Hello,

We run crop-spraying crews on terraces and in orchards that a tractor can't reach. We fly the machines ourselves and pay for every repair. We need a six-rotor electric spray drone with a 16 litre tank (16 kg of liquid), 300 a year, in the middle of the price range.

It travels in a pickup. Folded, it has to fit a space 1.25 m square and 650 mm high. One person in gloves opens and closes it without tools, and an open arm must not be able to fold in flight. Two people lift it, so it may weigh 25 kg at most with batteries and an empty tank. It takes off from a trailer deck, so everything that turns must stay within a circle of 2.7 m.

We already own the batteries: six-cell packs of 22.2 V and 22 Ah, 200 x 91 x 64 mm, 2.45 kg each. The drone carries two in series, 44.4 V. Hovering with a full tank it should draw no more than 4.2 kW and stay up for 0.18 hours, just under 11 minutes, with a fifth of the charge left. It should spray at least 3.5 litres a minute. Each rotor's mounting has to stand 150 N of lift.

Pilots land hard when they are tired. It should take a landing at 1 m/s with a full tank without damage. It works from 0 to 40 °C, wet with pesticide, and is rinsed every evening. Blades, motors, arms and legs are what we break, so those must come off on the tailgate with hand tools.

You are a light-metal machine shop that also does small runs of plastics. We know that you don't laminate carbon, and that any mould has to pay for itself at 300 machines a year.

Regards,
Fleet manager

---

**What six rotors have to lift**

I budget 21 kg dry. With 16 kg of liquid that makes 37 kg, or 363 N, so each rotor hovers at 60.5 N. The mounting load is 150 N.

The 4.2 kW limit sets the propeller. A 736 mm disc has 0.425 m², and air goes through it at √(60.5 / (2 × 1.2 × 0.425)) = 7.7 m/s. That is 466 W of ideal power, or about 700 W at two-thirds overall efficiency, and 4.2 kW for six. A 660 mm propeller would need 4.7 kW. The 2.7 m circle would allow about 840 mm, but the arms would grow by some 100 mm, and get heavier and springier.

With rotors 815 mm from the centre and from each other, neighbouring tips clear by 79 mm and the swept circle is 2,366 mm.

**Getting 2.4 m into 1.25 m**

Each arm folds near its middle, 417 mm out. About a level pin, folding up would stand the motors 480 + 394 + 44 = 918 mm high, over the 650 mm limit. Folding down would hang them 480 − 394 − 44 = 42 mm off the ground, in mud and stones. So I fold the arms sideways about a vertical pin. Lift brings 150 N × 0.394 m = 59 N m to the hinge, as a push in the fork's upper cheek and a pull in the lower one of 59 N m / 34 mm = 1.7 kN. The pin stands 25 mm to one side, so the lock takes a share of that pull, besides 5 N m / 41 mm = 120 N from the motor's reaction. Even with all of it, the 8 mm lock pin would see 1.8 kN / 50 mm² = 36 MPa in shear.

All six arms turn the same way through 109 degrees. There a motor clears the next arm, still spread, by 9.6 mm.

A rigid propeller parked along its folded arm would stick out to a radius of nearly 780 mm; turned to follow the outline, it would strike its neighbours. So each blade swings on its own pivot and lies back along the arm.

**A lock that can't be forgotten**

A ramp on the tongue pushes a sprung 8 mm pin back as the arm opens, and the pin snaps 5.5 mm into its catch. A knob pulls it out by 6 mm. The catch is 9 mm wide and sits close to the pin only on the flank that holds the arm open, so scatter in height can't stop it latching. The price is a little swing, an estimated 2 mm at the motor. Two disc springs under the hinge nut give about 2.8 N m of friction, which keeps a folded arm where it is put.

**Arms in aluminium**

Without carbon, the arms are 6061-T6 tube, 35 × 1.2 mm. The loom sets the diameter. A fold draws it out, so its slack lies coiled in the inner tube and needs 31 mm. There are 32.6 mm inside; a 30 mm tube would have 27.6. Stress is highest at the body clamp: 150 N × 667 mm / 1,041 mm³ = 96 MPa. Stiffness is the weaker side. Taken as one tube, the arm rises about 12 mm at 150 N.

The tubes are sawn and drilled. The hinge halves are milled, because their bores and stops must agree.

**A body that can be taken apart**

One cast body would need a large tool for 300 a year, and one torn arm seat would scrap it. I use two laser-cut 2 mm plates, 50 mm apart, with two clamps per arm between them. The 12 clamps per machine are slices of one extruded section. A vacuum-formed canopy and pan keep spray out, with rubber boots where arms, legs and battery sockets pass. Two holes drain the pan.

**Drive and blades**

Each bought stator and magnet ring gives 2.5 N m rated and 5 N m peak. On budget, hover takes at most 700 W / 314 rad/s = 2.2 N m, at an estimated 3,000 rpm. At 22.8 kg dry it is up to 750 / 314 = 2.4 N m. That is only 0.1 N m under the rating, at a guessed speed and without cables and hoses, so the motor isn't shown to bear it. Speed and torque have to be worked out with the final propeller. At 100 rpm/V, 5 N m takes 52 A, within the 80 A controller. The controller sits in the motor mount under the motor, potted against spray. Thrust goes from the shaft through a circlip, a shim and the lower 6901 bearing into the base.

The blades are moulded in PA6-GF30, 1,800 a year of each hand, which spreads the cost of two moulds. At 4,400 rpm a blade of about 67 g, with its centre 164 mm out, pulls 2.3 kN. The eye has (26 − 10) × 6 + (17.5 − 10) × 7 = 148 mm², so 16 MPa. A raised ring gives that section without a thick root that would void. A bar across the top ties both pivots together, so that they don't stand as cantilevers.

**Tank, packs and legs**

The tank stands on two bars between the legs, so the liquid stays near the middle as it drains. It is rotationally moulded in HDPE, which suits 300 a year and the chemicals. The packs lie on a plate above it. There are 8 mm over them, enough to lift a pack over the 6 mm front lip.

A bent hoop leg would be scrapped whole after one bad landing. I use straight 18 × 1.5 mm tubes of 7075-T6 in moulded tees. Each tube can be replaced, and this alloy springs further before it bends.

**Spray and power**

A separate boom would be one more thing to fold, so a nozzle hangs under each motor. Six tips pass 0.6 l/min each at 3 bar, 3.6 in all. The pump gives 4 l/min at 4 bar.

Both packs are wired alike and fit either socket. The link between them has a 200 A fuse, and pulling either plug makes everything dead. Each arm's leads run inside its tubes, through windows in the hinge with rounded mouths, and the 6 mm hoses are tied underneath.

Unchecked, full thrust would draw an estimated 270 A through 200 A plugs and fuse, which is allowed for a minute at most, and if the fuse blows in flight the machine drops. So each controller is set to take no more than 200 / 6 = 33 A from the packs. That is 1,465 W, against 750 W in hover at 22.8 kg dry, and leaves (1,465 / 750)^(2/3) = 1.6 times the hovering thrust. The controllers can't stop a short in the leads before them, so each arm has its own 50 A fuse, soldered to the power board beside its socket. It clears a short within 10,000 A²s, in which the leads' 3.3 mm² of copper warm by about 5 K.

**Assembly and repair**

The landing gear and tank come first, then the lower plate with its clamps, the board, the inner arms and the upper plate. The outer arms are pinned on next. Each loom is laid from the body outward, because its 21 mm body plug won't pass the 20 mm window. Motors, canopy and propellers follow, and the packs come last.

Two shoulder screws free a pair of blades. Four screws from below and one plug free a motor. The hinge pin frees an outer arm, once the motor is lifted to unplug the loom, the hose is pulled off and its outer tie is cut. A leg slides out downward, once its skid is off and its bolt and pinch screws are undone. The outer tube is bonded into its hinge half, so those two are replaced together.

**Check against the brief**

- Tank, 16 litres: to be tested by filling the first moulding.
- Folded size: met as drawn, about 1,110 × 1,070 × 576 mm with blades; still to be checked with the longer arms that the hover limit asks for.
- Turning circle: met, 2,366 mm as drawn. With 789 mm propellers and the same 79 mm between tips it would be 2 × 868 + 789 = 2,525 mm.
- Dry mass, 25 kg: not shown yet. The budget is 21 kg, but the aluminium frame may bring it nearer 22.8 kg. That is without cables and hoses, for which 25 − 22.8 = 2.2 kg is left. The larger propellers, longer arms and thicker foam must come out of that too, so all of it has to be added up before release.
- Hover, 4.2 kW and 0.18 h: missed as drawn. On budget and with the pump off, 44.4 × 22 × 0.8 / 4,200 = 0.186 h, but the power is right at its limit. The drawn pieces come nearer 22.8 kg, though, and at that it is about 4.5 kW and 0.17 h, a miss, so mass has to be watched. The propellers must grow beyond 736 × 4.5 / 4.2 = 789 mm. That lengthens the arms, so the mass with all cables and hoses, the motor torque and the folded size have to be worked out again.
- Packs: met, two in series at 44.4 V, once the drone's keyed plugs are fitted to their leads.
- Spray, 3.5 l/min: met on the ratings, 3.6 × √(3.7 / 3) = 4.0 at 3.7 bar.
- Rotor mounting, 150 N: to be tested on a whole arm. The worst tube section sees only 96 MPa, but the hinge pin bends where the fork's lower cheek pulls on it, with up to 1.7 kN × 10 mm / 50 mm³ = 340 MPa. That is about the yield of soft 420 steel, so the pin has to be ordered hardened.
- Landing at 1 m/s: missed as drawn. It brings 18.5 J. The legs take an estimated 16 J before they yield, and foam and sliding skids must take the rest. At 22.8 kg dry it is 19.4 J, which leaves 3.4 J. The legs' share is a guess, so the foam must be made thick enough to take twice that, 6.8 J. The drawn foam is 6 mm thick. If it gives 4 mm, it has to push back with 6.8 J / 4 mm = 1.7 kN, over four times the machine's weight, and I can't count on that. Its thickness and hardness have to be worked out from the foam's load curve, and then proved in landing tests.
- One person, gloves, no tools: to be tested with gloves. Each knob pulls against a 9 N spring.
- No folding in flight: met by the lock, with the swing named above. Bending governs its pin: 1.8 kN × 4.3 mm / 50 mm³ = 155 MPa, against a yield of about 240 MPa for 303 steel.
- 0 to 40 °C, pesticide and rinsing: to be tested. Hot, damp nylon is weaker, so first blades are to be pulled to twice their load in that state.
- Field repair: met for blades, motors, legs and whole outer arms. An inner arm also comes out with hand tools, but the body has to be opened.
- Middle price: not costed. Parts, hours and moulds have to be added up before release, also to show whether each mould pays for itself at 300 machines a year.

Two electrical points are still to be tested: whether the thrust that the current limit leaves is enough in gusts, and whether an arm fuse breaks a short from full packs.

The model that follows has neither the larger propellers nor the thicker foam. Both hold up its release.

design.py (build123d, millimetres) builds the pieces and their assembly, and ends with product, the parts list, where each made piece names the folder of its shop programs. Its other words: bodies: what moves as one, the first standing still; joins: how the copies of a body hold; joints: a tree, each at 0 in the pose drawn; stops: copies that meet at the end of a range; springs: their two ends; cables: drawn only; order: each copy with the way it comes from, and how far; show: about six seconds of the product at work; carries: the load of its use; yearly: how many are made in a year; spec: the ratings, loads, sizes and flows of such a product; drives: what moves each axis; tools: tool points with their payload; balances: it walks, flies, swims or balances; tolerances: datums, sizes and fits that matter, by piece. Part 1 of 4:

FILE: design.py
"""Six-rotor crop sprayer with folding arms and a 16 litre tank."""

import functools
import math
from dataclasses import dataclass

from build123d import *


# Machine screws without a lock nut go in with medium thread locker, or with a nylon patch where they pass through plastics

# Layout
ARMS = 6
ARM_STEP = 360 / ARMS
ARM_Z = 480
FOLD_R = 417
ROTOR_R = 815
VOLTS = 44.4
PROP_ANGLES = (82, 91, 94, 91, 90, 96)
TAP_DRILL = {3: 2.5, 4: 3.3, 5: 4.2, 6: 5}
PITCH = {3: 0.5, 4: 0.7, 5: 0.8, 6: 1, 8: 1.25}
CLEAR = {3: 3.4, 4: 4.5, 5: 5.5}
TAPPING_D, TAPPING_L, TAPPING_PILOT = 2.9, 13, 2.4
GLUE_PLAY = 0.1
TUBE_PLAY, MOULDED_PLAY, LEAD_IN = 0.1, 0.2, 0.5  # a clamp's seat is this much wider than its tube until the screws are tight
DISC_D, DISC_BORE = 16, 8.2  # DIN 2093 disc springs

# Shell; heights count from the arm plane
FACE_R, FACE_HALF = 173, 46  # the faces that the arms leave by
FLAT_R, FLAT_HALF = 161, 38  # the recessed flats between them
SHELL_CORNER, SHELL_WALL = 8, 1.8
PAN_TOP, PAN_BOTTOM, PAN_DRAFT, PAN_EDGE = 30, -36.5, 3, 5
SEAL_GAP, SEAL_T = 2.2, 3  # the seal sticks on the pan's rim, and the canopy's rim sinks into it
CANOPY_RIM, CANOPY_DRAFT, CANOPY_EDGE = PAN_TOP + SEAL_GAP, 3, 5
EAVES_Z, EAVES = 41, (174, 175, 175, 170)  # distances of the facets that look to 0, 30, 60 and 90 degrees
CROWN_Z, CROWN, CROWN_BLEND = 66, (118, 140, 138, 134), 30
PAN_SCREW_Z, CANOPY_SCREW_Z, SHELL_WASHER, SHELL_SQUEEZE = 20, 37.5, 1, 0.15
ARM_HOLE, LEG_HOLE, LEG_HOLE_X, MAINS_HOLE, DRAIN, DRAIN_Y = 50, 43, 2, 39, 3, 85
BOOT_T, BOOT_GRIP, ROOT_BOOT_D, LEG_BOOT_D, MAINS_BOOT_D = 2, 0.5, 58, 54, 47  # rubber boots stuck on the pan close these holes round what passes
AERIAL_X, AERIAL_Z, AERIAL_THREAD = (-12, 23), -24, 6.35

# Centre frame
PLATE_T, PLATE_Z = 2, 25
PLATE_INSET = 14
OPENING, ACCESS_FLAT, ACCESS_END = 63, 79, 80
STANDOFF_R = 72
SLOT_R, SLOT_L, SLOT_W = 52, 24, 9
CLINCH_HOLE = 4.2
CLAMP_R, CLAMP_L = (97, 135), 26
CLAMP_HALF, CLAMP_SCREW_Y, CLAMP_SLIT, CLAMP_WALL, CLAMP_NECK = 24, 20.5, 1.2, 2, 4
CLAMP_FOOT_X, STOP_R, STOP_L, STOP_NOTCH = 8, 81.5, 12, 4.3
POST_R, POST_W, POST_T = 141.5, 9, 8
POST_BACK, POST_FOOT, POST_TOP, POST_FILLET = 150, 13, 42.5, 2.1
BOARD_FLAT, BOARD_T, BOARD_LIFT, BOARD_SCREW_R = 60, 2, 6, 54
BOARD_SCREW_ANGLES, BOARD_HOLE, OUTLET_ANGLES = (30, 150, 270), 3.2, (210, 330)
SOCKET_R, SOCKET_PITCH, SOCKET_PIN, SOCKET_HOLE = 30, 10.9, 3.5, 3.8  # XT90 pin spacing
FEED_X, FEED_HOLE, MAINS_LEAD = 10.5, 7.5, 10  # for leads of 25 mm2
SIGNAL_AT, OUTLET_R, RIBBON_R, ARM_FUSE_R = (44, 16), 53, 55, 38
MODULE_R, RECEIVER_R, SATELLITE_R, SATELLITE_LIFT, SATELLITE_D, SATELLITE_H = 112, 96, 123, 16, 44, 13
MAINS_X, MAINS_Y, MAINS_W, MAINS_L, POLE, MAINS_SCREW, DRIVER_HOLE = 22, 125, 17, 34, 8, 13, 6.5
FUSE_STUD_X, FUSE_SCREW_X, FUSE_SLEEVE, FUSE_FLANGE = MAINS_X - POLE, 33, 14, 3
GROMMET_R, GROMMET_ACROSS, GROMMET_HOLE = 128, -30, 12  # beside the pump regulator
MANIFOLD_SCREW_Y = 12

# Arm tubes and root sockets
TUBE_D, TUBE_WALL = 35, 1.2
TUBE_START = STOP_R - 2.5
ROOT_L, ROOT_D, ROOT_NOSE, ROOT_WALL, ROOT_SEAT = 82, 55, 39, 2.2, 16
ROOT_FLANGE, ROOT_FLANGE_T, ROOT_SPIGOT = 58, 2.5, 10
ROOT_WAIST = 45
TIE_R = (300, 603)
LOOM_D, LOOM_COIL_R, LOOM_PITCH, LOOM_RAMP = 10, 10.5, 96, 68  # the leads' sleeve lies coiled in the inner tube
BUNG_R, BUNG_T, BUNG_GRIP = (102, FOLD_R + 80), 10, 1  # foam bungs hold the loom and close the tubes on both sides of the hinge

# Hinge; x counts from its middle
HINGE_END, HINGE_FLOOR, HINGE_BACK, HINGE_FRONT = 53, 18, -12, 16
SLEEVE_D, SLEEVE_FLAT, RIB_W = 40, 19.3, 9
CHEEK_Z, FORK_Z, FORK_PLAY, FORK_CORNER = 22, 12, 0.2, 3.2
PIN_AT, LUG_R, LUG_PLAY, HEEL_L = (4, 25), 8, 0.1, 11
FOLD = 109  # two degrees more, and the motor would meet the next arm
WINDOW_W, WINDOW_H, WINDOW_R, WINDOW_EDGE = 20, 15, 5.5, 2  # the loom's way
PEG_X, BOLT_X = 28, 47
PIN_D, PIN_HEAD, PIN_HEAD_H, PIN_L, PIN_THREAD_L, PIN_KEY, PIN_PLAY = 8, 12, 10.5, 48, 14, 5, 0.03  # below its head
BUSH_D, BUSH_L, BUSH_FLANGE, BUSH_WALL = 10, 9.5, 15, 1
BUSH_BEND = 1  # ISO 3547 flanged bush; its seat is countersunk at both mouths to clear the bend under the flange
BRAKE_DISC_T, BRAKE_DISC_H = 0.9, 1.03  # two nested discs, each 1.25 free, clamp the bushes' flanges with 1750 N: 2.8 N m holds a folded arm
TONGUE_Z, TONGUE_END = FORK_Z - BUSH_WALL, -19
RAMP_X, RAMP_END = 1.5, -12.3  # the tongue's ramp pushes the lock pin back as the arm is spread
LOCK_X, LOCK_TIP, LOCK_LUG, LOCK_FLANK = -4.5, -39.5, 3, -55  # the last is the way the flank beside the lock faces
BRIDGE_Y, LOCK_D, LOCK_NOSE, LOCK_L, LOCK_TRAVEL, LOCK_WALL = -20.5, 8, -13.5, 13, 6, 1.5
LOCK_COLLAR, LOCK_STEM, LOCK_M, LOCK_THREAD_L = 6, 5, 4, 6.5
CATCH_D, CATCH_PLAY = 9, 0.1  # the catch is wider than the lock pin, and close to it only on the flank that holds the arm spread
SPRING_D, SPRING_WIRE, SPRING_COILS, SPRING_FREE = 7.5, 0.6, 4.5, 17  # 4 N when latched, 9 N when pulled
SPRING_L = LOCK_NOSE - LOCK_L - LOCK_TIP - LOCK_WALL
KNOB_D, KNOB_H, KNOB_NECK, KNOB_NECK_H = 13, 7, 9, 2.5

# Motor mount; x counts from the rotor axis
POD_D, POD_Z, POD_WALL, POD_FLOOR, POD_EDGE = 88, 20.5, 2.5, 3, 5  # walls and underside
NECK_R, NECK_END, NECK_FLARE, NECK_SEAT = 21.4, -90, -66, -50
BLEND_R, FLARE_R = 45, 30
EAR_L, EAR_Y, EAR_Z, EAR_SCREW_Y, EAR_R, EAR_BLEND = 14, 29.5, 6, 24.5, 3, 8.5
MOUNT_PEG_X = -70
SLIT, SLIT_L, WAY_D, BASE_SCREW_R, FOOT_SCREW_Y = 1.5, NECK_SEAT - NECK_END, 24, 35, 10.5
FOOT_D, FOOT_T, FOOT_BOSS, FOOT_L, FOOT_FLOOR = 28, 2.5, 15, 18, 3
ROD_D, ROD_WALL, ROD_L = 12, 1, 92
NOZZLE_SEAT, NOZZLE_PORT_Z, NOZZLE_PORT_X = 10, -10, -24

# Motor; heights count from the top of the mount
BEARING_BORE, BEARING_D, BEARING_W, BEARING_INNER = 12, 24, 6, 15.8  # 6901
STATOR_D, STATOR_BORE, STATOR_Z, STATOR_H, SLOTS, POLES = 81, 56, 7, 18, 36, 42
STATOR_TOP = STATOR_Z + STATOR_H
AIR_GAP, RING_BORE, RING_Z, RING_TOP = 0.4, 85, 5, 27
BASE_T, BASE_SPIGOT, BASE_RECESS, BASE_SHOULDER, BASE_WAIST = 3, 3, 58, 60, 21
BASE_TUBE, BASE_RING = 30, 51
PILLAR_L, PILLAR_STUD = 2 * POD_Z - POD_FLOOR - BASE_SPIGOT, 6
PHASE_R, PHASE_ANGLES, PHASE_HOLE, PHASE_LEAD = 35.5, (160, 180, 200), 5, 3
WELL_W, WELL_FLOOR = 9, 1.5  # the phase leads' joints lie in a well under the coils
SPACER_BORE, SPACER_END, SPACER_D = 12.1, 15.5, 20.4  # its belly centres it in the base until the shaft is in
BELL_TOP, BELL_CEILING, BELL_PAD, BELL_SKIRT, BELL_SPIGOT, BELL_CHAMFER = 33.5, 31.5, 40, 82, 1.5, 1.5
VENTS, VENT_D, VENT_Z = 12, 2.5, 29.5
SHAFT_HEAD, SHAFT_HEAD_H, SHAFT_END, SHAFT_PRESS, SHAFT_SEAT = 16, 2, -4.5, 0.04, 12.005  # k5 under the bearings
CLIP_GROOVE, CLIP_T, CLIP_WIDTH = 11.5, 1, 1.1  # DIN 471, 12 x 1
SHIM_D, SHIM_T = 18, 1  # DIN 988; its thickness is chosen to take up the end play
ESC_L, ESC_W, ESC_H = 58, 40, 14
ESC_PLUG_H, ESC_PLUG_L, ESC_ENTRY = 8, 10, 6
POWER_W, POWER_X, PHASE_W, PHASE_X, PHASE_LIFT = 16, -14, 20, 21, 6.5  # the mouths of the controller's two sockets

# Propeller; heights count from the top of the bell
HUB_DISC, HUB_T, HUB_SCREW, HUB_FILLET = 42, 4, (22, 24), 3.2
PIVOT_X, BOSS_D, BOSS_H = 36, 20, 17
PIVOT_D, PIVOT_L, PIVOT_HEAD, PIVOT_HEAD_H = 8, 25, 13, 5.5  # ISO 7379 shoulder screw
PIVOT_POSITION = 0.03  # the zone in which the axis of each pivot's bore lies, in hub and bar
PIVOT_M, PIVOT_THREAD, PIVOT_NECK, PIVOT_NECK_L = 6, 11, 4.58, 2.6
BLOCK_L, BLOCK_W, BLOCK_R, BLOCK_SLOT_L, BLOCK_FLOOR, HUB_RECESS = 38, 14, 2, 30, 5, 2.5
WASHER_D, WASHER_T, BAR_T, BAR_W, BAR_GAP = 18, 1, 3, 16, 0.5
BLADE_ROOT_W = 26  # in glass-filled nylon, thin enough to mould without voids, the root stands 3 beyond the bar's end on each side
BLADE_ROOT_T, BLADE_HEEL = 6, 16  # the heel lies behind the pivot, under the bar, and takes the blade's pull
EYE_D, EYE_T, EYE_BLEND = 17.5, 13, 0.8  # a raised ring on each face of the root strengthens the eye, and bears on a washer
EYE_BORE, EYE_CORED = 10, 9.7  # the bush's H7 seat is cored, and reamed once the nylon is conditioned
EYE_BUSH_L, EYE_BUSH_PRESS = 12, 0.04  # ISO 3547 wrapped bush; it is shorter than the eye, so the washers shut it in and grip the nylon
GRIP_DISC_T, GRIP_DISC_H = 0.6, 0.75  # two discs in series, each 1.05 free, press the floating bar on a blade with 375 N: 0.35 N m of friction
BLADE_Z = BOSS_H + WASHER_T + EYE_T / 2
BAR_Z = BOSS_H + 2 * WASHER_T + EYE_T
BLOCK_H = BAR_Z - BAR_GAP
PIVOT_SEAT = BAR_Z + BAR_T + 2 * GRIP_DISC_H - PIVOT_L  # the shoulder is sunk in the hub, so that its thread carries no shear
BAR_SLOT_X, BAR_SLOT_L, BAR_SLOT_W = 17, 17, 7
BLADE_NECK, BLADE_LAND = 13, 0.8
BLADE_CONE, BLADE_AXIS = 1.7, 0.42  # the sections' centres, at this share of the chord, rise on the line of pull and lift together
BLOCK_CORNER = (BLOCK_L / 2 - BLOCK_R - PIVOT_X, BLOCK_W / 2 - BLOCK_R)  # from a pivot; a folded blade's root lies against it
BLADE_FOLD = math.floor(10 * math.degrees(math.atan2(*BLOCK_CORNER[::-1]) - math.asin((BLADE_ROOT_W / 2 + BLOCK_R) / math.hypot(*BLOCK_CORNER)))) / 10
BLADE = [  # from the pivot, leading edge, trailing edge, angle, thickness, thickness of the edges
    (BLADE_NECK, BLADE_ROOT_W / 2, -BLADE_ROOT_W / 2, 0, BLADE_ROOT_T, BLADE_ROOT_T), (19, 13, -14.2, 3, 6, 4.8), (30, 13.2, -19.8, 9.5, 5.9, 2.6), (50, 16, -34, 17, 4.9, 1),
    *[(*row, BLADE_LAND) for row in (
        (78, 19, -45, 19, 4.4), (110, 19, -44, 17, 4.4), (150, 18, -39, 14, 4.2), (198, 17, -31, 11, 3.8), (248, 16, -24, 9, 3.2), (296, 14, -18, 8, 2.6), (332, 10, -13, 7, 2),
    )],
]

# Landing gear
GEAR_D, GEAR_WALL = 18, 1.5
SKID_X, SKID_Z, SKID_L = 302, 15, 500
SLEEVE_START, FOAM_D = 92, 30
TEE_Y, LEG_LEAN, LEG_SPLAY = 77, 23, 3.7
RAIL_Z, CROSS_Y = 120, 20
TEE_D, TEE_RUN, TEE_BRANCH, TEE_FLOOR, TEE_CORE, TEE_BOSS = 23, 26, 34, 10.5, 14, 12.5
TEE_SCREWS, TEE_EAR_X, TEE_EAR_Z, TEE_SLIT, TEE_EAR_R = (18.5, 28.5), 14.5, 4.5, 1.2, 4
TEE_SLIT_START, TEE_NUT, TEE_BORE, TEE_CORED = 14, 8.5, GEAR_D + MOULDED_PLAY, 16
TEE_BOLT_HOLE, TEE_BOLT_Y = 3.2, 23.5  # a bolt passes through each run, and through the branches that take the cross bars' pull
MOULD_DRAFT = 1
LEG_HEAD, LEG_HEAD_L, LEG_BARREL, LEG_CONE_L, LEG_FLOOR, LEG_SOCKET_L = 34, 21, 24, 27, 17, 50
LEG_COLLAR_L, LEG_PINCH_M, LEG_PINCH_X, LEG_PINCH_Y, LEG_PINCH_SEAT, LEG_SCREW_R = 10, 4, -13, 4, 7.5, 10
LEG_SAW_D, LEG_SAW_X, LEG_SAW_Z = 40, -25, 21  # the slit runs out in the saw's arc, at the seat's floor
BRACKET_BELOW, BRACKET_ABOVE, BRACKET_REACH, BRACKET_T, BRACKET_W = 14, 8, 31, 4.4, 20
LEG_TILT = math.degrees(math.acos(math.cos(math.radians(LEG_LEAN)) * math.cos(math.radians(LEG_SPLAY))))
LEG_RISE = math.cos(math.radians(LEG_TILT))
LEG_SPAN = (ARM_Z - PLATE_Z - PLATE_T - SKID_Z) / LEG_RISE
LEG_L = math.floor(LEG_SPAN - LEG_FLOOR - TEE_FLOOR)
RAIL_UP = (RAIL_Z - SKID_Z) / LEG_RISE  # along a leg
RAIL_X = SKID_X - (RAIL_Z - SKID_Z) * math.tan(math.radians(LEG_LEAN))
RAIL_Y = TEE_Y - RAIL_UP * math.sin(math.radians(LEG_SPLAY))
RAIL_L, CROSS_L = math.floor(2 * (RAIL_Y - TEE_FLOOR)), math.floor(2 * (RAIL_X - TEE_FLOOR))

# Tank; heights count from the floor
TANK_WALL, TANK_TOP, TANK_PARTING = 3, 350, 330
TANK_BOTTOM = RAIL_Z + GEAR_D / 2
TANK_FRONT = [(66, TANK_BOTTOM), (135, 243), (166, 312), (167, TANK_PARTING), (166, TANK_TOP)]  # half width, height
TANK_SIDE = [(-56, 80), (92, 80), (156, 243), (168, TANK_PARTING), (166, 410), (-188, 410), (-190, TANK_PARTING), (-187, 240)]
TANK_CORNER, TANK_EDGE = 16, 11
WING_FRONT = [(120, 256), (238, 320), (239, TANK_PARTING), (238, 347)]
WING_SIDE = [(-164, 230), (-134, 230), (-129, TANK_PARTING), (-130, 380), (-184, 380), (-185, TANK_PARTING)]
WING_EDGE = 5
LOBE_X, LOBE_Y, LOBE_TOP, LOBE_EDGE = 231, -156, 353, 4
LOBE = [(16, 306), (32.5, 321), (33, TANK_PARTING), (32.3, LOBE_TOP)]  # radius, height
NOTCH_X, NOTCH_Y, NOTCH_R, NOTCH_EDGE = 143, (20, 75), 8, 6
PANEL_W, PANEL_L, PANEL_DEPTH = 180, 190, 4
OUTLET_Y = 65
NECK_HOLE, NECK_BORE, NECK_THREAD, NECK_PITCH = 48, 41, 54, 2
STRAINER_RIM, STRAINER_RIM_T = 43, 2
NECK_FLANGE, NECK_FLANGE_T, NECK_H, NECK_SPIGOT, NECK_RELIEF = 56, 2, 16, 3, 4
GASKET_BORE, GASKET_D, GASKET_T, GASKET_SQUEEZE = 44, 53, 3, 0.4
CAP_D, CAP_SKIRT, CAP_T, CAP_VENT, CAP_RELIEF = 63, 14, 3, 4, 4  # a knurl on the skirt and a breather in the top
CAP_SEAT = NECK_H + GASKET_T - GASKET_SQUEEZE
PORT_D, PORT_PITCH, PORT_DRILL, PORT_L, PORT_BOSS = 13.16, 1.337, 11.8, 9, 24  # G 1/4
RIVET_HOLE, RIVET_HEAD, RIVET_L, RIVET_THREAD = 7, 1, 17, (-6.5, -15.5)
BRACKET_Z = TANK_TOP + RIVET_HEAD
DECK_Z, DECK_W, DECK_BEND, DECK_LIPS, DECK_CORNER = BRACKET_Z + BRACKET_T, 204, 2, (6, 10), 3  # a pack is lifted in over the lower lip
PACK_L, PACK_W, PACK_H, PACK_X, PACK_Y, PACK_PLAY = 200, 91, 64, 46, -5, 1
STRAP_YS, STRAP_W, STRAP_T = (PACK_Y + 74, PACK_Y - 74), 20, 1.2
STRAP_X = PACK_X + PACK_W / 2 + STRAP_T / 2
PUMP_X, PUMP_FOOT_X, PUMP_FOOT_T, PUMP_AXIS, PUMP_PORT_Y, PUMP_PORT_X = 197, 20, 6, 27, 40, 38
PUMP_HEAD, PUMP_PORT_D, PUMP_PORT_PITCH = 42, 9.73, 0.907  # G 1/8
HOSE_FEED, HOSE_ARM = 8, 6
MANIFOLD_H, MANIFOLD_R, MANIFOLD_INLET, HOSE_CLIP_R, FEED_CLIP_R = 14, 40, 30, 115, 70

UP = (Align.CENTER, Align.CENTER, Align.MIN)
DOWN = (Align.CENTER, Align.CENTER, Align.MAX)


def sin(degrees):
    return math.sin(math.radians(degrees))


def cos(degrees):
    return math.cos(math.radians(degrees))


def tan(degrees):
    return math.tan(math.radians(degrees))


def polar(r, angle, across=0):
    return (r * cos(angle) - across * sin(angle), r * sin(angle) + across * cos(angle))


def point(place, *at):
    return tuple((place * Pos(*at)).position)


def way(place, *direction):
    return tuple((place * Pos(*direction)).position - place.position)


ARM_ANGLES = [k * ARM_STEP for k in range(ARMS)]
FLAT_ANGLES = [a + ARM_STEP / 2 for a in ARM_ANGLES]
GROMMET_AT = polar(GROMMET_R, OUTLET_ANGLES[1], GROMMET_ACROSS)


@dataclass
class Bore:
    """A drilled hole. With tap, d is the thread and tap its depth."""

    at: tuple
    along: tuple
    d: float
    depth: float
    tap: float = 0
    ream: bool = False
    lead_in: float = 0


def drill(bores):
    for bore in bores:
        with Locations(Plane(bore.at, z_dir=bore.along).offset(-0.5)):
            Cylinder((TAP_DRILL[bore.d] if bore.tap else bore.d) / 2, bore.depth + 0.5, align=UP, mode=Mode.SUBTRACT)
            if bore.tap:
                Cylinder(bore.d / 2, bore.tap + 0.5, align=UP, mode=Mode.SUBTRACT)
            if bore.lead_in:
                Cone(bore.d / 2 + bore.lead_in + 0.5, bore.d / 2 - 0.5, bore.lead_in + 1, align=UP, mode=Mode.SUBTRACT)


def profile(points, plane=Plane.XZ, radius=0):
    """A closed outline, with its corners rounded if a radius is given."""
    with BuildSketch(plane) as sketch:
        with BuildLine():
            Polyline(*points, close=True)
        make_face()
        if radius:
            fillet(sketch.vertices(), radius)
    return sketch.sketch


def shrunk(points, by):
    """An anticlockwise outline with every side moved inward."""
    out = []
    for a, b, c in zip(points[-1:] + points[:-1], points, points[1:] + points[:1]):
        u, v = (Vector(*b) - Vector(*a)).normalized(), (Vector(*c) - Vector(*b)).normalized()
        inward = Vector(-u.Y - v.Y, u.X + v.X) * (by / (1 + u.dot(v)))
        out.append((b[0] + inward.X, b[1] + inward.Y))
    return out


def both_sides(half):
    return half + [(-x, z) for x, z in reversed(half)]


def tube(d, wall, length, bores=()):
    """A tube along x from the origin."""
    with BuildPart() as part:
        with BuildSketch(Plane.YZ):
            Circle(d / 2)
            Circle(d / 2 - wall, mode=Mode.SUBTRACT)
        extrude(amount=length)
        drill(bores)
    return part.part


# ---------------------------------------------------------------- landing gear frames

SIDES = [Rot(0, 0, turn) * Pos(SKID_X, 0, SKID_Z) * Rot(0, -LEG_LEAN, 0) for turn in (0, 180)]
LEGS = [side * Pos(0, end * TEE_Y, 0) * Rot(end * LEG_SPLAY, 0, 0) for side in SIDES for end in (1, -1)]  # z runs up the leg
LEG_WAYS = [Vector(way(leg, 0, 0, 1)) for leg in LEGS]
LEG_TOPS = [Location(Plane(point(leg, 0, 0, LEG_SPAN), x_dir=(-up.X, -up.Y, 0))) for leg, up in zip(LEGS, LEG_WAYS)]  # x points outward
BRACKETS = [Location(Plane(point(leg, 0, 0, (BRACKET_Z - SKID_Z) / LEG_RISE), x_dir=(-up.X, -up.Y, 0))) for leg, up in zip(LEGS, LEG_WAYS)]
TANK_SCREWS = [point(bracket, -BRACKET_REACH, 0, 0)[:2] for bracket in BRACKETS]
LEG_SCREWS = [polar(LEG_SCREW_R, a) for a in (60, 180, 300)]

# ---------------------------------------------------------------- shell


def shell_outline(inset=0, z=0, corner=None):
    points = []
    for arm, flat in zip(ARM_ANGLES, FLAT_ANGLES):
        points += [polar(FACE_R, arm, -FACE_HALF), polar(FACE_R, arm, FACE_HALF), polar(FLAT_R, flat, -FLAT_HALF), polar(FLAT_R, flat, FLAT_HALF)]
    if corner:
        return profile(shrunk(points, inset), Plane.XY.offset(z), corner)
    with BuildSketch(Plane.XY.offset(z)) as sketch:
        add(profile(points, Plane.XY, SHELL_CORNER))
        if inset:
            offset(amount=-inset)
    return sketch.sketch


def edges_between(part, test):
    """The edges where faces that pass the test meet faces that don't."""
    others = {edge for face in part.faces() if not test(face) for edge in face.edges()}
    return [edge for face in part.faces().filter_by(test) for edge in face.edges() if edge in others]


@functools.cache
def canopy_body(inset=0):
    """A flat crown and twelve facets, symmetric about x and y, on a skirt."""
    with BuildPart() as body:
        with Locations((0, 0, CROWN_Z - inset)):
            Box(4 * FACE_R, 4 * FACE_R, CROWN_Z - inset - PAN_TOP, align=DOWN)
        for k, i in enumerate((0, 1, 2, 3, 2, 1) * 2):
            facet = Plane((*polar(EAVES[i], 30 * k), EAVES_Z), z_dir=(*polar(CROWN_Z - EAVES_Z, 30 * k), EAVES[i] - CROWN[i]))
            split(bisect_by=facet.offset(-inset), keep=Keep.BOTTOM)
        fillet(body.edges().filter_by(lambda e: e.center().Z > CANOPY_RIM), CROWN_BLEND - inset)
        extrude(shell_outline(inset, CANOPY_RIM), amount=CROWN_Z - CANOPY_RIM + 1, dir=(0, 0, 1), taper=CANOPY_DRAFT, mode=Mode.INTERSECT)
        fillet(edges_between(body, lambda f: f.normal_at().Z > 0.1), CANOPY_EDGE - inset)
    return body.part


@functools.cache
def pan_body(inset=0):
    with BuildPart() as body:
        extrude(-shell_outline(inset, PAN_TOP).face(), amount=PAN_TOP - PAN_BOTTOM - inset, taper=PAN_DRAFT)
        fillet(body.edges().group_by(Axis.Z)[0], PAN_EDGE - inset)
    return body.part


def on_pan(r, angle, z, across=0):
    """A place on the pan's outside wall; its z points out."""
    return Rot(0, 0, angle) * Pos(r - (PAN_TOP - z) * tan(PAN_DRAFT), across, z) * Rot(0, 90 + PAN_DRAFT, 0)


def on_canopy(angle):
    return Rot(0, 0, angle) * Pos(FLAT_R - (CANOPY_SCREW_Z - CANOPY_RIM) * tan(CANOPY_DRAFT), 0, CANOPY_SCREW_Z) * Rot(0, 90 - CANOPY_DRAFT, 0)


def into(place, d, depth, tap=0, below=0):
    return Bore(point(place, 0, 0, -below), way(place, 0, 0, -1), d, depth, tap)


CANOPY_BORES = [into(on_canopy(a), CLEAR[3], 4) for a in FLAT_ANGLES]
AERIALS = [on_pan(FLAT_R, 270, AERIAL_Z, x) for x in AERIAL_X]
PAN_FLOOR_HOLES = [
    *[(*point(top, LEG_HOLE_X, 0, 0)[:2], LEG_HOLE) for top in LEG_TOPS],
    *[(x, MAINS_Y, MAINS_HOLE) for x in (MAINS_X, -MAINS_X)],
    *[(0, y, DRAIN) for y in (DRAIN_Y, -DRAIN_Y)],
    *[(0, y, CLEAR[3]) for y in (MANIFOLD_SCREW_Y, -MANIFOLD_SCREW_Y)],
    (*GROMMET_AT, GROMMET_HOLE),
]
PAN_BORES = [
    *[Bore((*polar(FACE_R, a), 0), (*polar(-1, a), 0), ARM_HOLE, 7) for a in ARM_ANGLES],
    *[into(on_pan(FLAT_R, a, PAN_SCREW_Z), CLEAR[3], 4) for a in FLAT_ANGLES],
    *[into(aerial, 6.5, 4) for aerial in AERIALS],
    *[Bore((x, y, PAN_BOTTOM), (0, 0, 1), d, 4) for x, y, d in PAN_FLOOR_HOLES],
]


def make_canopy():
    with BuildPart() as canopy:
        add(canopy_body())
        add(canopy_body(SHELL_WALL), mode=Mode.SUBTRACT)
        drill(CANOPY_BORES)
    return canopy.part


def make_belly_pan():
    with BuildPart() as pan:
        add(pan_body())
        add(pan_body(SHELL_WALL), mode=Mode.SUBTRACT)
        drill(PAN_BORES)
    return pan.part


def make_canopy_seal():
    with BuildPart() as seal:
        extrude(shell_outline(0.1), amount=SEAL_T)
        extrude(shell_outline(SEAL_T + 0.1), amount=SEAL_T, mode=Mode.SUBTRACT)
    return seal.part


ROOT_SPIGOT_D = ARM_HOLE - 0.4
PAN_DROP = -PAN_BOTTOM - PLATE_Z - PLATE_T  # from the bottom plate to the pan's underside


def make_root_boot():
    return ring(ROOT_SPIGOT_D - 2 * BOOT_GRIP, ROOT_BOOT_D, BOOT_T)


def make_leg_boot():
    """The leg socket passes it at a slant."""
    with BuildPart() as boot:
        with BuildSketch():
            Circle(LEG_BOOT_D / 2)
            with Locations(((PAN_DROP + BOOT_T / 2) * tan(LEG_TILT) - LEG_HOLE_X, 0)):
                Ellipse(LEG_HEAD / 2 / LEG_RISE - BOOT_GRIP, LEG_HEAD / 2 - BOOT_GRIP, mode=Mode.SUBTRACT)
        extrude(amount=BOOT_T)
    return boot.part


def make_socket_boot():
    with BuildPart() as boot:
        with BuildSketch():
            SlotCenterToCenter(2 * MAINS_X, MAINS_BOOT_D)
            with GridLocations(2 * MAINS_X, 0, 2, 1):
                RectangleRounded(MAINS_L - 2 * BOOT_GRIP, MAINS_W - 2 * BOOT_GRIP, 1.5, mode=Mode.SUBTRACT)
        extrude(amount=BOOT_T)
    return boot.part


# ---------------------------------------------------------------- centre frame

CLAMP_SCREWS = [polar(r, a, y) for a in ARM_ANGLES for r in CLAMP_R for y in (CLAMP_SCREW_Y, -CLAMP_SCREW_Y)]
CLAMP_FEET = [polar(r + x, a) for a in ARM_ANGLES for r in CLAMP_R for x in (CLAMP_FOOT_X, -CLAMP_FOOT_X)]
TUBE_STOPS = [polar(STOP_R, a) for a in ARM_ANGLES]
POSTS = [polar(POST_R, a) for a in FLAT_ANGLES]
STANDOFFS = [polar(STANDOFF_R, a) for a in FLAT_ANGLES]
BOARD_SCREWS = [polar(BOARD_SCREW_R, a) for a in BOARD_SCREW_ANGLES]
MAINS_SCREWS = [(x, MAINS_Y + y) for x in (MAINS_X, -MAINS_X) for y in (MAINS_SCREW, -MAINS_SCREW)]
FUSE_SCREWS = [(FUSE_SCREW_X, MAINS_Y), (-FUSE_SCREW_X, MAINS_Y)]


def round_holes(places, d):
    with Locations(*places):
        Circle(d / 2, mode=Mode.SUBTRACT)


def make_top_plate():
    with BuildPart() as plate:
        with BuildSketch():
            add(shell_outline(PLATE_INSET, corner=4))
            add(profile([polar(OPENING / cos(30), a) for a in ARM_ANGLES], Plane.XY, 10), mode=Mode.SUBTRACT)
            round_holes(CLAMP_SCREWS + POSTS + STANDOFFS + [polar(CLAMP_R[0], a) for a in ARM_ANGLES], CLEAR[3])
            round_holes(MAINS_SCREWS, DRIVER_HOLE)  # the battery sockets' screws are reached through these
            round_holes(FUSE_SCREWS, CLINCH_HOLE)
            round_holes([(FUSE_STUD_X, MAINS_Y), (-FUSE_STUD_X, MAINS_Y)], FUSE_SLEEVE + 0.5)
            round_holes([GROMMET_AT], GROMMET_HOLE)
        extrude(amount=PLATE_T)
    return plate.part


def make_bottom_plate():
    with BuildPart() as plate:
        with BuildSketch():
            add(shell_outline(PLATE_INSET, corner=4))
            round_holes(CLAMP_SCREWS + BOARD_SCREWS + TUBE_STOPS, CLINCH_HOLE)  # for M3 self-clinching nuts and standoffs
            round_holes(POSTS + STANDOFFS + MAINS_SCREWS + CLAMP_FEET, CLEAR[3])
            round_holes([point(top, *at, 0)[:2] for top in LEG_TOPS for at in LEG_SCREWS], CLEAR[4])
            round_holes([GROMMET_AT], GROMMET_HOLE)
            with Locations((MAINS_X, MAINS_Y), (-MAINS_X, MAINS_Y)):
                RectangleRounded(MAINS_L + 0.6, MAINS_W + 0.6, 2, mode=Mode.SUBTRACT)
        extrude(amount=PLATE_T)
    return plate.part


def make_access_plate():
    with BuildPart() as plate:
        with BuildSketch() as sketch:
            RegularPolygon(ACCESS_FLAT, ARMS, major_radius=False)
            RegularPolygon(ACCESS_END, ARMS, major_radius=False, rotation=30, mode=Mode.INTERSECT)
            fillet(sketch.vertices(), 10)
            round_holes(STANDOFFS, CLEAR[3])
            with PolarLocations(SLOT_R, ARMS, 30):
                SlotOverall(SLOT_L, SLOT_W, rotation=90, mode=Mode.SUBTRACT)
        extrude(amount=PLATE_T)
    return plate.part


def clamp_section(bore=TUBE_D + TUBE_PLAY):
    """A block with four hollow corners; its screws run through the solid sides."""
    with BuildSketch() as voids:
        with GridLocations(TUBE_D / 2 + CLAMP_NECK, PLATE_Z - CLAMP_WALL, 2, 2):
            Rectangle(TUBE_D / 2 - CLAMP_NECK, PLATE_Z - CLAMP_WALL)
        Circle(TUBE_D / 2 + CLAMP_WALL, mode=Mode.SUBTRACT)
        fillet(voids.vertices(), 1)
    with BuildSketch() as section:
        RectangleRounded(2 * CLAMP_HALF, 2 * PLATE_Z, 0.5)
        Circle(bore / 2, mode=Mode.SUBTRACT)
        add(voids.sketch, mode=Mode.SUBTRACT)
    return section.sketch


CLAMP_BORES = [
    *[Bore((0, y, side * PLATE_Z), (0, 0, -side), CLEAR[3], PLATE_Z + 2) for y in (CLAMP_SCREW_Y, -CLAMP_SCREW_Y) for side in (1, -1)],
    Bore((0, 0, PLATE_Z), (0, 0, -1), 3, 12, tap=9),
    *[Bore((x, 0, -PLATE_Z), (0, 0, 1), 3, 12, tap=9) for x in (CLAMP_FOOT_X, -CLAMP_FOOT_X)],
]


def make_tube_clamp():
    with BuildPart() as clamp:
        extrude(Plane.YZ * clamp_section(), amount=CLAMP_L / 2, both=True)
        Box(CLAMP_L, CLAMP_HALF, CLAMP_SLIT, align=(Align.CENTER, Align.MIN, Align.CENTER), mode=Mode.SUBTRACT)
        drill([*CLAMP_BORES, Bore((CLAMP_L / 2, 0, 0), (-1, 0, 0), TUBE_D + TUBE_PLAY, 1, lead_in=LEAD_IN)])
    return clamp.part


POST_BORES = [
    *[Bore((POST_R, 0, side * PLATE_Z), (0, 0, -side), 3, 11, tap=8) for side in (1, -1)],
    into(on_pan(FLAT_R, 0, PAN_SCREW_Z), 3, 11, 8, SHELL_WALL),
    into(on_canopy(0), 3, 12, 10, SHELL_WALL),
]


def make_edge_post(drilled=True):
    inner, outer, rim = POST_R - POST_W / 2, POST_R + POST_W / 2, FLAT_R - SHELL_WALL
    with BuildPart() as post:
        with BuildSketch(Plane.XZ) as side:
            Polygon(
                (inner, -PLATE_Z), (outer, -PLATE_Z), (outer, POST_FOOT), (rim - (PAN_TOP - POST_FOOT) * tan(PAN_DRAFT), POST_FOOT), (rim, PAN_TOP), (rim, CANOPY_RIM),
                (rim - (POST_TOP - CANOPY_RIM) * tan(CANOPY_DRAFT), POST_TOP), (POST_BACK, POST_TOP), (POST_BACK, PLATE_Z), (inner, PLATE_Z), align=None,
            )
            fillet([side.vertices().sort_by_distance(at)[0] for at in ((outer, POST_FOOT), (POST_BACK, PLATE_Z))], POST_FILLET)
            with Locations((rim, PAN_TOP + SEAL_GAP / 2)):  # the canopy's seal runs through here
                RectangleRounded(SEAL_T + 0.5, SEAL_T + 1, 0.8, mode=Mode.SUBTRACT)
        extrude(amount=POST_T / 2, both=True)
        drill(POST_BORES if drilled else [])
    return post.part


SOCKET_PINS = [polar(SOCKET_R, a, y) for a in ARM_ANGLES for y in (SOCKET_PITCH / 2, -SOCKET_PITCH / 2)]


def make_power_board():
    with BuildPart() as board:
        with BuildSketch():
            RegularPolygon(BOARD_FLAT, 2 * ARMS, major_radius=False, rotation=15)
            round_holes(BOARD_SCREWS, BOARD_HOLE)
            round_holes(SOCKET_PINS, SOCKET_HOLE)
            round_holes([(FEED_X, 0), (-FEED_X, 0)], FEED_HOLE)
        extrude(amount=BOARD_T)
    return board.part


# ---------------------------------------------------------------- arms

INNER_L = FOLD_R - HINGE_FLOOR - TUBE_START
OUTER_L = ROTOR_R + NECK_SEAT - FOLD_R - HINGE_FLOOR
INNER_BORES = [Bore((x, 0, TUBE_D / 2), (0, 0, -1), d, 4) for x, d in ((CLAMP_R[0] - TUBE_START, 3.2), (FOLD_R - PEG_X - TUBE_START, 4.2))]
OUTER_BORES = [
    *[Bore((x - HINGE_FLOOR, 0, TUBE_D / 2), (0, 0, -1), 4.2, 4) for x in (PEG_X, ROTOR_R + MOUNT_PEG_X - FOLD_R)],
    Bore((BOLT_X - HINGE_FLOOR, TUBE_D / 2, 0), (0, -1, 0), 4.2, TUBE_D + 2),
]
NOTCH_END = STOP_R - TUBE_START - (STOP_NOTCH - CLINCH_HOLE) / 2


def make_inner_tube():
    """The notch under its inner end meets a pin in the bottom plate, which stops and clocks it."""
    with BuildPart() as inner:
        add(tube(TUBE_D, TUBE_WALL, INNER_L, INNER_BORES))
        with BuildSketch():
            SlotCenterToCenter(2 * NOTCH_END, STOP_NOTCH)
        extrude(amount=-TUBE_D, mode=Mode.SUBTRACT)
    return inner.part


def make_loom_bung():
    return ring(LOOM_D - BUNG_GRIP, TUBE_D - 2 * TUBE_WALL + 2 * BUNG_GRIP, BUNG_T)


def make_outer_tube():
    return tube(TUBE_D, TUBE_WALL, OUTER_L, OUTER_BORES)


def make_root_socket():
    seat, spigot = (TUBE_D + GLUE_PLAY) / 2, ROOT_SPIGOT_D / 2
    mouth, waist = spigot - ROOT_WALL, ROOT_WAIST / 2
    with BuildPart() as socket:
        with BuildSketch(Plane.XZ):
            with BuildLine():
                Polyline(
                    (ROOT_NOSE / 2, ROOT_L), (seat, ROOT_L), (seat + 0.15, ROOT_L - ROOT_SEAT), (waist - ROOT_WALL, ROOT_L / 2 - 4), (mouth - 0.2, 12), (mouth, -ROOT_SPIGOT),
                    (spigot - 1, -ROOT_SPIGOT), (spigot - 0.15, 1.5 - ROOT_SPIGOT), (spigot, 0), (ROOT_FLANGE / 2, 0), (ROOT_FLANGE / 2 - 0.1, ROOT_FLANGE_T), (ROOT_D / 2 - 0.5, ROOT_FLANGE_T),
                )
                ThreePointArc((ROOT_D / 2 - 0.5, ROOT_FLANGE_T), (waist, ROOT_L / 2 - 4), (ROOT_NOSE / 2, ROOT_L))
            make_face()
        revolve(axis=Axis.Z)
    return socket.part


def sleeve_section(x):
    """Round, with a flat rib on top and a narrow flat on each side."""
    r, corner = SLEEVE_D / 2, Vector(RIB_W / 2, CHEEK_Z)
    touch = polar(r, math.degrees(math.atan2(corner.Y, corner.X) - math.acos(r / corner.length)))
    with BuildSketch(Plane.YZ.offset(x)) as section:
        Circle(r)
        Polygon(*both_sides([touch, (corner.X, corner.Y)]), align=None)
        Rectangle(2 * SLEEVE_FLAT, 3 * CHEEK_Z, mode=Mode.INTERSECT)
    return section.sketch


def window():
    return profile(both_sides([(WINDOW_W / 2, -WINDOW_H / 2), (WINDOW_W / 2, WINDOW_H / 2)]), Plane.YZ, WINDOW_R)


def sleeve_room(side):
    """The tube's seat with its lead-in, the hole for the peg screw, and the loom's window, rounded at both mouths."""
    drill([
        Bore((side * HINGE_END, 0, 0), (-side, 0, 0), TUBE_D + GLUE_PLAY, HINGE_END - HINGE_FLOOR, lead_in=LEAD_IN),
        Bore((side * PEG_X, 0, CHEEK_Z), (0, 0, -1), 4, 9, tap=7),
    ])
    extrude(window(), amount=HINGE_FLOOR + 1, both=True, mode=Mode.SUBTRACT)
    fillet(edges(Select.NEW), WINDOW_EDGE)


def lug(angle):
    return (PIN_AT[0] + LUG_R * cos(angle), PIN_AT[1] + LUG_R * sin(angle))


TONGUE_FRONT = PIN_AT[0] + LUG_R
FORK_FLOOR = TONGUE_FRONT + LUG_PLAY
HEEL = FOLD - math.degrees(LUG_PLAY / HEEL_L)  # the tongue's heel takes up the play, and meets the end of the fork's floor at the full fold
CATCH = Bore((LOCK_X + CATCH_PLAY - (CATCH_D - LOCK_D) / 2, BRIDGE_Y, 0), (0, 1, 0), CATCH_D, LOCK_NOSE - BRIDGE_Y + 0.7)
BUSH_MOUTHS = [Bore((*PIN_AT, side * TONGUE_Z), (0, 0, -side), BUSH_D, BUSH_BEND, lead_in=BUSH_BEND) for side in (1, -1)]


def make_inner_hinge():
    heel = lug(HEEL)
    with BuildPart() as hinge:
        with BuildSketch():
            with BuildLine():
                ThreePointArc(lug(0), lug(45), heel)
                Polyline(heel, (HINGE_BACK, heel[1] + (heel[0] - HINGE_BACK) / tan(HEEL)), (HINGE_BACK, TONGUE_END), (RAMP_X, TONGUE_END), (TONGUE_FRONT, RAMP_END), lug(0))
            make_face()
        extrude(amount=TONGUE_Z, both=True)
        extrude(sleeve_section(-HINGE_END), amount=HINGE_END + HINGE_BACK, dir=(1, 0, 0))
        sleeve_room(-1)
        drill([Bore((*PIN_AT, TONGUE_Z), (0, 0, -1), BUSH_D, 2 * TONGUE_Z + 1), *BUSH_MOUTHS, CATCH])
    return hinge.part


BOLT_BORES = [Bore((BOLT_X, SLEEVE_FLAT, 0), (0, -1, 0), 4.2, SLEEVE_D + 2)]
HEEL_Y, LOCK_FLOOR = PIN_AT[1] + HEEL_L, LOCK_TIP + LOCK_WALL
LOCK_BORES = [  # the pin's guide, the spring's seat and the stem's hole
    Bore((LOCK_X, BRIDGE_Y, 0), (0, -1, 0), d, BRIDGE_Y - end)
    for d, end in ((LOCK_D, LOCK_NOSE - LOCK_L - LOCK_TRAVEL - 1), (LOCK_D - 0.2, LOCK_FLOOR), (LOCK_STEM + 0.2, LOCK_TIP - 1))
]


def fork_room():
    """Between the cheeks: open beside the hinge pin, bridged beside the lock."""
    return profile([(BRIDGE_Y, -FORK_Z), (HINGE_END, -FORK_Z), (HINGE_END, FORK_Z + FORK_PLAY), (BRIDGE_Y, FORK_Z + FORK_PLAY)], Plane.YZ.offset(FORK_FLOOR), FORK_CORNER)


def make_outer_hinge():
    heel, shoulder = Vector(FORK_FLOOR, HEEL_Y) - Vector(PIN_AT), lug(150)
    touch = lug(math.degrees(math.atan2(heel.Y, heel.X) + math.acos(LUG_R / heel.length)))
    with BuildPart() as hinge:
        with BuildSketch() as cheek:
            with BuildLine():
                ThreePointArc(touch, lug(130), shoulder)
                Polyline(
                    shoulder, (HINGE_BACK, shoulder[1] + (shoulder[0] - HINGE_BACK) / tan(150)), (HINGE_BACK, LOCK_TIP), (LOCK_LUG, LOCK_TIP),
                    (HINGE_FRONT, LOCK_TIP - (HINGE_FRONT - LOCK_LUG) / tan(LOCK_FLANK)), (HINGE_FRONT, HEEL_Y), (FORK_FLOOR, HEEL_Y), touch,
                )
            make_face()
            fillet(cheek.vertices().group_by(Axis.Y)[0], 3)
        extrude(amount=CHEEK_Z, both=True)
        extrude(fork_room(), amount=HINGE_END, dir=(-1, 0, 0), mode=Mode.SUBTRACT)
        extrude(sleeve_section(HINGE_FRONT), amount=HINGE_END - HINGE_FRONT, dir=(1, 0, 0))
        sleeve_room(1)
        drill([Bore((*PIN_AT, CHEEK_Z), (0, 0, -1), PIN_HEAD, CHEEK_Z, lead_in=0.3), Bore((*PIN_AT, 0), (0, 0, -1), PIN_D, CHEEK_Z + 1), *LOCK_BORES, *BOLT_BORES])
    return hinge.part


def turned(points):
    """A solid of revolution about z from its outside profile."""
    revolve(profile([(0, points[0][1]), *points, (0, points[-1][1])]), axis=Axis.Z)


PIN_R, PIN_HEAD_R = (PIN_D - PIN_PLAY) / 2, (PIN_HEAD - PIN_PLAY) / 2
PIN_PROFILE = [(PIN_R - 0.8, -PIN_L), (PIN_R, 0.8 - PIN_L), (PIN_R, 0), (PIN_HEAD_R, 0), (PIN_HEAD_R, PIN_HEAD_H - 0.5), (PIN_HEAD_R - 0.5, PIN_HEAD_H)]


def make_hinge_pin():
    """Its head slides in the upper cheek and bears on the upper bush, at z = 0; its plain shank passes the lower cheek."""
    with BuildPart() as pin:
        turned(PIN_PROFILE)
        drill([Bore((0, 0, PIN_HEAD_H), (0, 0, -1), PIN_KEY, PIN_KEY + 1)])
        hex_socket(PIN_HEAD_H, PIN_KEY, PIN_KEY)
    return pin.part

def make_hinge_bush():
    """Bought: its flange seats at z = 0."""
    with BuildPart() as bush:
        turned([(BUSH_D / 2 - 0.2, BUSH_WALL - BUSH_L), (BUSH_D / 2 + 0.02, BUSH_WALL - BUSH_L + 0.6), (BUSH_D / 2 + 0.02, 0), (BUSH_FLANGE / 2, 0), (BUSH_FLANGE / 2, BUSH_WALL)])
        fillet(bush.edges().filter_by(GeomType.CIRCLE).group_by(Axis.Z)[-2].sort_by(SortBy.RADIUS)[0], BUSH_BEND)
        Cylinder(PIN_D / 2 + 0.01, 2 * BUSH_L, mode=Mode.SUBTRACT)
    return bush.part


def make_disc_spring(t, height):
    """Bought: drawn as fitted, with its outer edge on z = 0."""
    outer, inner, land = DISC_D / 2, DISC_BORE / 2, 0.4
    with BuildPart() as disc:
        revolve(profile([(outer, 0), (outer, t), (inner + land, height), (inner, height), (inner, height - t), (outer - land, 0)]), axis=Axis.Z)
    return disc.part


LOCK_R, LOCK_BACK = (LOCK_D - PIN_PLAY) / 2, -LOCK_WALL - SPRING_L
LOCK_STOP, LOCK_RELIEF = -LOCK_WALL - LOCK_TRAVEL, 1.5
LOCK_PROFILE = [  # from the nose to the thread for the knob, which seats at z = 0; the collar ends the pull
    (LOCK_R - 1.2, LOCK_BACK - LOCK_L), (LOCK_R, LOCK_BACK - LOCK_L + 1.2), (LOCK_R, LOCK_BACK), (LOCK_COLLAR / 2, LOCK_BACK), (LOCK_COLLAR / 2, LOCK_STOP), (LOCK_STEM / 2, LOCK_STOP),
    (LOCK_STEM / 2, 0), (1.5, 0), (1.5, LOCK_RELIEF), (LOCK_M / 2, LOCK_RELIEF), (LOCK_M / 2, LOCK_THREAD_L - 0.5), (LOCK_M / 2 - 0.5, LOCK_THREAD_L),
]
KNOB_PROFILE = [(KNOB_NECK / 2, 0), (KNOB_NECK / 2, KNOB_NECK_H), (KNOB_D / 2, KNOB_NECK_H), (KNOB_D / 2, KNOB_H - 0.8), (KNOB_D / 2 - 0.8, KNOB_H)]


def make_lock_pin():
    with BuildPart() as pin:
        turned(LOCK_PROFILE)
    return pin.part


def make_lock_knob():
    with BuildPart() as knob:
        turned(KNOB_PROFILE)
        Cylinder(LOCK_M / 2, KNOB_H, align=UP, mode=Mode.SUBTRACT)
    return knob.part


def make_lock_spring():
    return ring(SPRING_D - 2 * SPRING_WIRE, SPRING_D, SPRING_L)


# ---------------------------------------------------------------- motor mount and nozzle

BASE_SCREWS = [polar(BASE_SCREW_R, a) for a in (45, 135, 225, 315)]
POD_BORE = POD_D - 2 * POD_WALL


def pod_outline():
    """The pod with two hollow blends that run into the neck."""
    centre = Vector(-math.sqrt((POD_D / 2 + BLEND_R) ** 2 - (POD_Z + BLEND_R) ** 2), POD_Z + BLEND_R)
    touch = centre * (POD_D / 2 / centre.length)
    with BuildSketch(Plane.XY.offset(-POD_Z)) as outline:
        with BuildLine():
            Polyline((centre.X, POD_Z), (NECK_END, POD_Z), (NECK_END, -POD_Z), (centre.X, -POD_Z))
            TangentArc((centre.X, -POD_Z), (touch.X, -touch.Y), tangent=(1, 0))
            ThreePointArc((touch.X, -touch.Y), (POD_D / 2, 0), touch)
            TangentArc((centre.X, POD_Z), touch, tangent=(1, 0))
        make_face()
    return outline.sketch


def ear_outline():
    """The two pinch ears at the neck's end, each with a hollow blend behind it."""
    back = NECK_END + EAR_L
    with BuildSketch() as ears:
        with BuildLine():
            Polyline((back + EAR_BLEND, POD_Z), (back + EAR_BLEND, 0), (NECK_END, 0), (NECK_END, EAR_Y), (back, EAR_Y), (back, POD_Z + EAR_BLEND))
            TangentArc((back, POD_Z + EAR_BLEND), (back + EAR_BLEND, POD_Z), tangent=(0, -1))
        make_face()
        fillet(ears.vertices().group_by(Axis.Y)[-1].sort_by(Axis.X)[0], EAR_R)
        mirror(about=Plane.XZ)
    return ears.sketch


EAR_SCREWS = [(NECK_END + EAR_L / 2, y) for y in (EAR_SCREW_Y, -EAR_SCREW_Y)]
FOOT_SCREWS = [(0, FOOT_SCREW_Y), (0, -FOOT_SCREW_Y)]


def mount_body():
    with BuildPart() as mount:
        extrude(pod_outline(), amount=2 * POD_Z, dir=(0, 0, 1))
        fillet(mount.edges().group_by(Axis.Z)[0].filter_by(lambda e: e.center().X > NECK_END + 1), POD_EDGE)
        with BuildSketch():  # the round neck flares out into the pod
            with BuildLine():
                Polyline((NECK_FLARE + FLARE_R, NECK_R + FLARE_R), (POD_D, NECK_R + FLARE_R), (POD_D, 0), (NECK_END, 0), (NECK_END, NECK_R), (NECK_FLARE, NECK_R))
                TangentArc((NECK_FLARE, NECK_R), (NECK_FLARE + FLARE_R, NECK_R + FLARE_R), tangent=(1, 0))
            make_face()
        revolve(axis=Axis.X, mode=Mode.INTERSECT)
        extrude(ear_outline(), amount=EAR_Z, both=True)
    return mount.part


def make_motor_mount():
    with BuildPart() as mount:
        add(mount_body())
        with Locations((0, 0, POD_FLOOR - POD_Z)):
            Cylinder(POD_BORE / 2, 2 * POD_Z, align=UP, mode=Mode.SUBTRACT)
        r = (TUBE_D + TUBE_PLAY) / 2
        revolve(profile([(NECK_END, 0), (-POD_D / 4, 0), (-POD_D / 4, WAY_D / 2), (NECK_SEAT, WAY_D / 2), (NECK_SEAT, r), (NECK_END + LEAD_IN, r), (NECK_END, r + LEAD_IN)], Plane.XY), axis=Axis.X, mode=Mode.SUBTRACT)
        with Locations((NECK_END, 0, 0)):
            Box(2 * SLIT_L, POD_D, SLIT, mode=Mode.SUBTRACT)
        for at in EAR_SCREWS:
            drill([Bore((*at, EAR_Z), (0, 0, -1), CLEAR[4], EAR_Z), Bore((*at, 0), (0, 0, -1), 4, EAR_Z + 1, tap=EAR_Z + 1)])
        drill([Bore((*at, -POD_Z), (0, 0, 1), CLEAR[4], POD_FLOOR + 1) for at in BASE_SCREWS])
        drill([Bore((*at, -POD_Z), (0, 0, 1), CLEAR[3], POD_FLOOR + 1) for at in FOOT_SCREWS])
        drill([Bore((MOUNT_PEG_X, 0, POD_Z), (0, 0, -1), 4, 8, tap=6)])
    return mount.part


FOOT_BORES = [Bore((*at, 0), (0, 0, -1), CLEAR[3], FOOT_T + 1.5) for at in FOOT_SCREWS]
FOOT_PROFILE = [(FOOT_BOSS / 2 - 0.4, -FOOT_L), (FOOT_BOSS / 2, -FOOT_L + 0.4), (FOOT_BOSS / 2, -FOOT_T), (FOOT_D / 2, -FOOT_T), (FOOT_D / 2, 0)]


def make_rod_foot():
    with BuildPart() as foot:
        turned(FOOT_PROFILE)
        drill([Bore((0, 0, -FOOT_L), (0, 0, 1), ROD_D + GLUE_PLAY, FOOT_L - FOOT_FLOOR), *FOOT_BORES])
    return foot.part


def make_nozzle_rod():
    return tube(ROD_D, ROD_WALL, ROD_L)


def make_nozzle():
    """Bought: a fan tip in a bayonet cap, with a drip stop at the side and a 6 mm push-in port; the rod's end is at the origin."""
    with BuildPart() as nozzle:
        turned([(3, -46), (4.5, -41), (9, -41), (11, -38), (11, -27), (8, -27), (8, NOZZLE_SEAT)])
        with Locations(Plane.YZ.shift_origin((0, 0, NOZZLE_PORT_Z))):
            Cylinder(7, 20, align=UP)
            Cylinder(6, -NOZZLE_PORT_X, align=DOWN)
            with Locations((0, 0, 18)):
                Cylinder(11, 17, align=UP)
        drill([
            Bore((0, 0, NOZZLE_SEAT), (0, 0, -1), ROD_D + GLUE_PLAY, NOZZLE_SEAT),
            Bore((NOZZLE_PORT_X, 0, NOZZLE_PORT_Z), (1, 0, 0), HOSE_ARM, 12),
            Bore((NOZZLE_PORT_X, 0, NOZZLE_PORT_Z), (1, 0, 0), 4, -NOZZLE_PORT_X + 2),
            Bore((0, 0, -46), (0, 0, 1), 2, 46 + NOZZLE_PORT_Z),
        ])
    return nozzle.part


def make_cable_tie():
    """Round the tube and the hose under it."""
    with BuildPart() as tie:
        for grow, mode in ((1, Mode.ADD), (0, Mode.SUBTRACT)):
            big, small, drop = TUBE_D / 2 + grow, HOSE_ARM / 2 + 0.2 + grow, (TUBE_D + HOSE_ARM) / 2 + 0.2
            lean = -math.degrees(math.asin((big - small) / drop))
            with BuildSketch(Plane.YZ):
                Circle(big)
                with Locations((0, -drop)):
                    Circle(small)
                Polygon(*both_sides([(small * cos(lean), small * sin(lean) - drop), polar(big, lean)]), align=None)
            extrude(amount=1.8, both=True, mode=mode)
    return tie.part


# ---------------------------------------------------------------- motor

BASE_FIT, BEARING_SEAT = POD_BORE / 2 - 0.04, BEARING_D / 2 - 0.005
BASE_OUTSIDE = [
    (BASE_FIT - 0.5, -BASE_SPIGOT), (BASE_FIT, 0.5 - BASE_SPIGOT), (BASE_FIT, 0), (POD_D / 2, 0), (POD_D / 2, BASE_T), (BASE_SHOULDER / 2, BASE_T),
    (BASE_SHOULDER / 2, STATOR_Z), (STATOR_BORE / 2 - 0.02, STATOR_Z), (STATOR_BORE / 2 - 0.02, STATOR_TOP - 0.5), (STATOR_BORE / 2 - 0.5, STATOR_TOP),
]
BASE_INSIDE = [
    (BASE_RECESS / 2, -BASE_SPIGOT), (BASE_RECESS / 2, 0), (BEARING_SEAT + 0.3, 0), (BEARING_SEAT, 0.3), (BEARING_SEAT, BEARING_W), (BASE_WAIST / 2, BEARING_W),
    (BASE_WAIST / 2, STATOR_TOP - BEARING_W), (BEARING_SEAT, STATOR_TOP - BEARING_W), (BEARING_SEAT, STATOR_TOP - 0.3), (BEARING_SEAT + 0.3, STATOR_TOP),
]


PHASE_HOLES = [polar(PHASE_R, a) for a in PHASE_ANGLES]


def phase_well():
    with BuildSketch(Plane.XY.offset(WELL_FLOOR - BASE_SPIGOT)) as well:
        with BuildLine():
            arc = ThreePointArc(*PHASE_HOLES)
        SlotArc(arc, WELL_W)
    return well.sketch


def make_motor_base():
    with BuildPart() as base:
        revolve(profile(BASE_OUTSIDE + BASE_INSIDE[::-1]), axis=Axis.Z)
        with BuildSketch(Plane.XY.offset(BASE_T)):
            Circle(BASE_RING / 2)
            Circle(BASE_TUBE / 2, mode=Mode.SUBTRACT)
        extrude(amount=STATOR_TOP, mode=Mode.SUBTRACT)
        drill([Bore((*at, BASE_T), (0, 0, -1), 4, 10, tap=9) for at in BASE_SCREWS])
        extrude(phase_well(), amount=BASE_T + BASE_SPIGOT, dir=(0, 0, 1), mode=Mode.SUBTRACT)
        drill([Bore((*at, BASE_T), (0, 0, -1), PHASE_HOLE, 10) for at in PHASE_HOLES])
    return base.part


SPACER_L = STATOR_TOP - 2 * BEARING_W
SPACER_HALF = [(SPACER_END / 2, 0), (SPACER_END / 2, 2.5), (SPACER_D / 2, 5)]


def make_bearing_spacer():
    """It backs the upper inner ring while the shaft is pressed through."""
    with BuildPart() as spacer:
        turned(SPACER_HALF + [(r, SPACER_L - z) for r, z in reversed(SPACER_HALF)])
        drill([Bore((0, 0, SPACER_L), (0, 0, -1), SPACER_BORE, SPACER_L + 1, lead_in=LEAD_IN)])
    return spacer.part
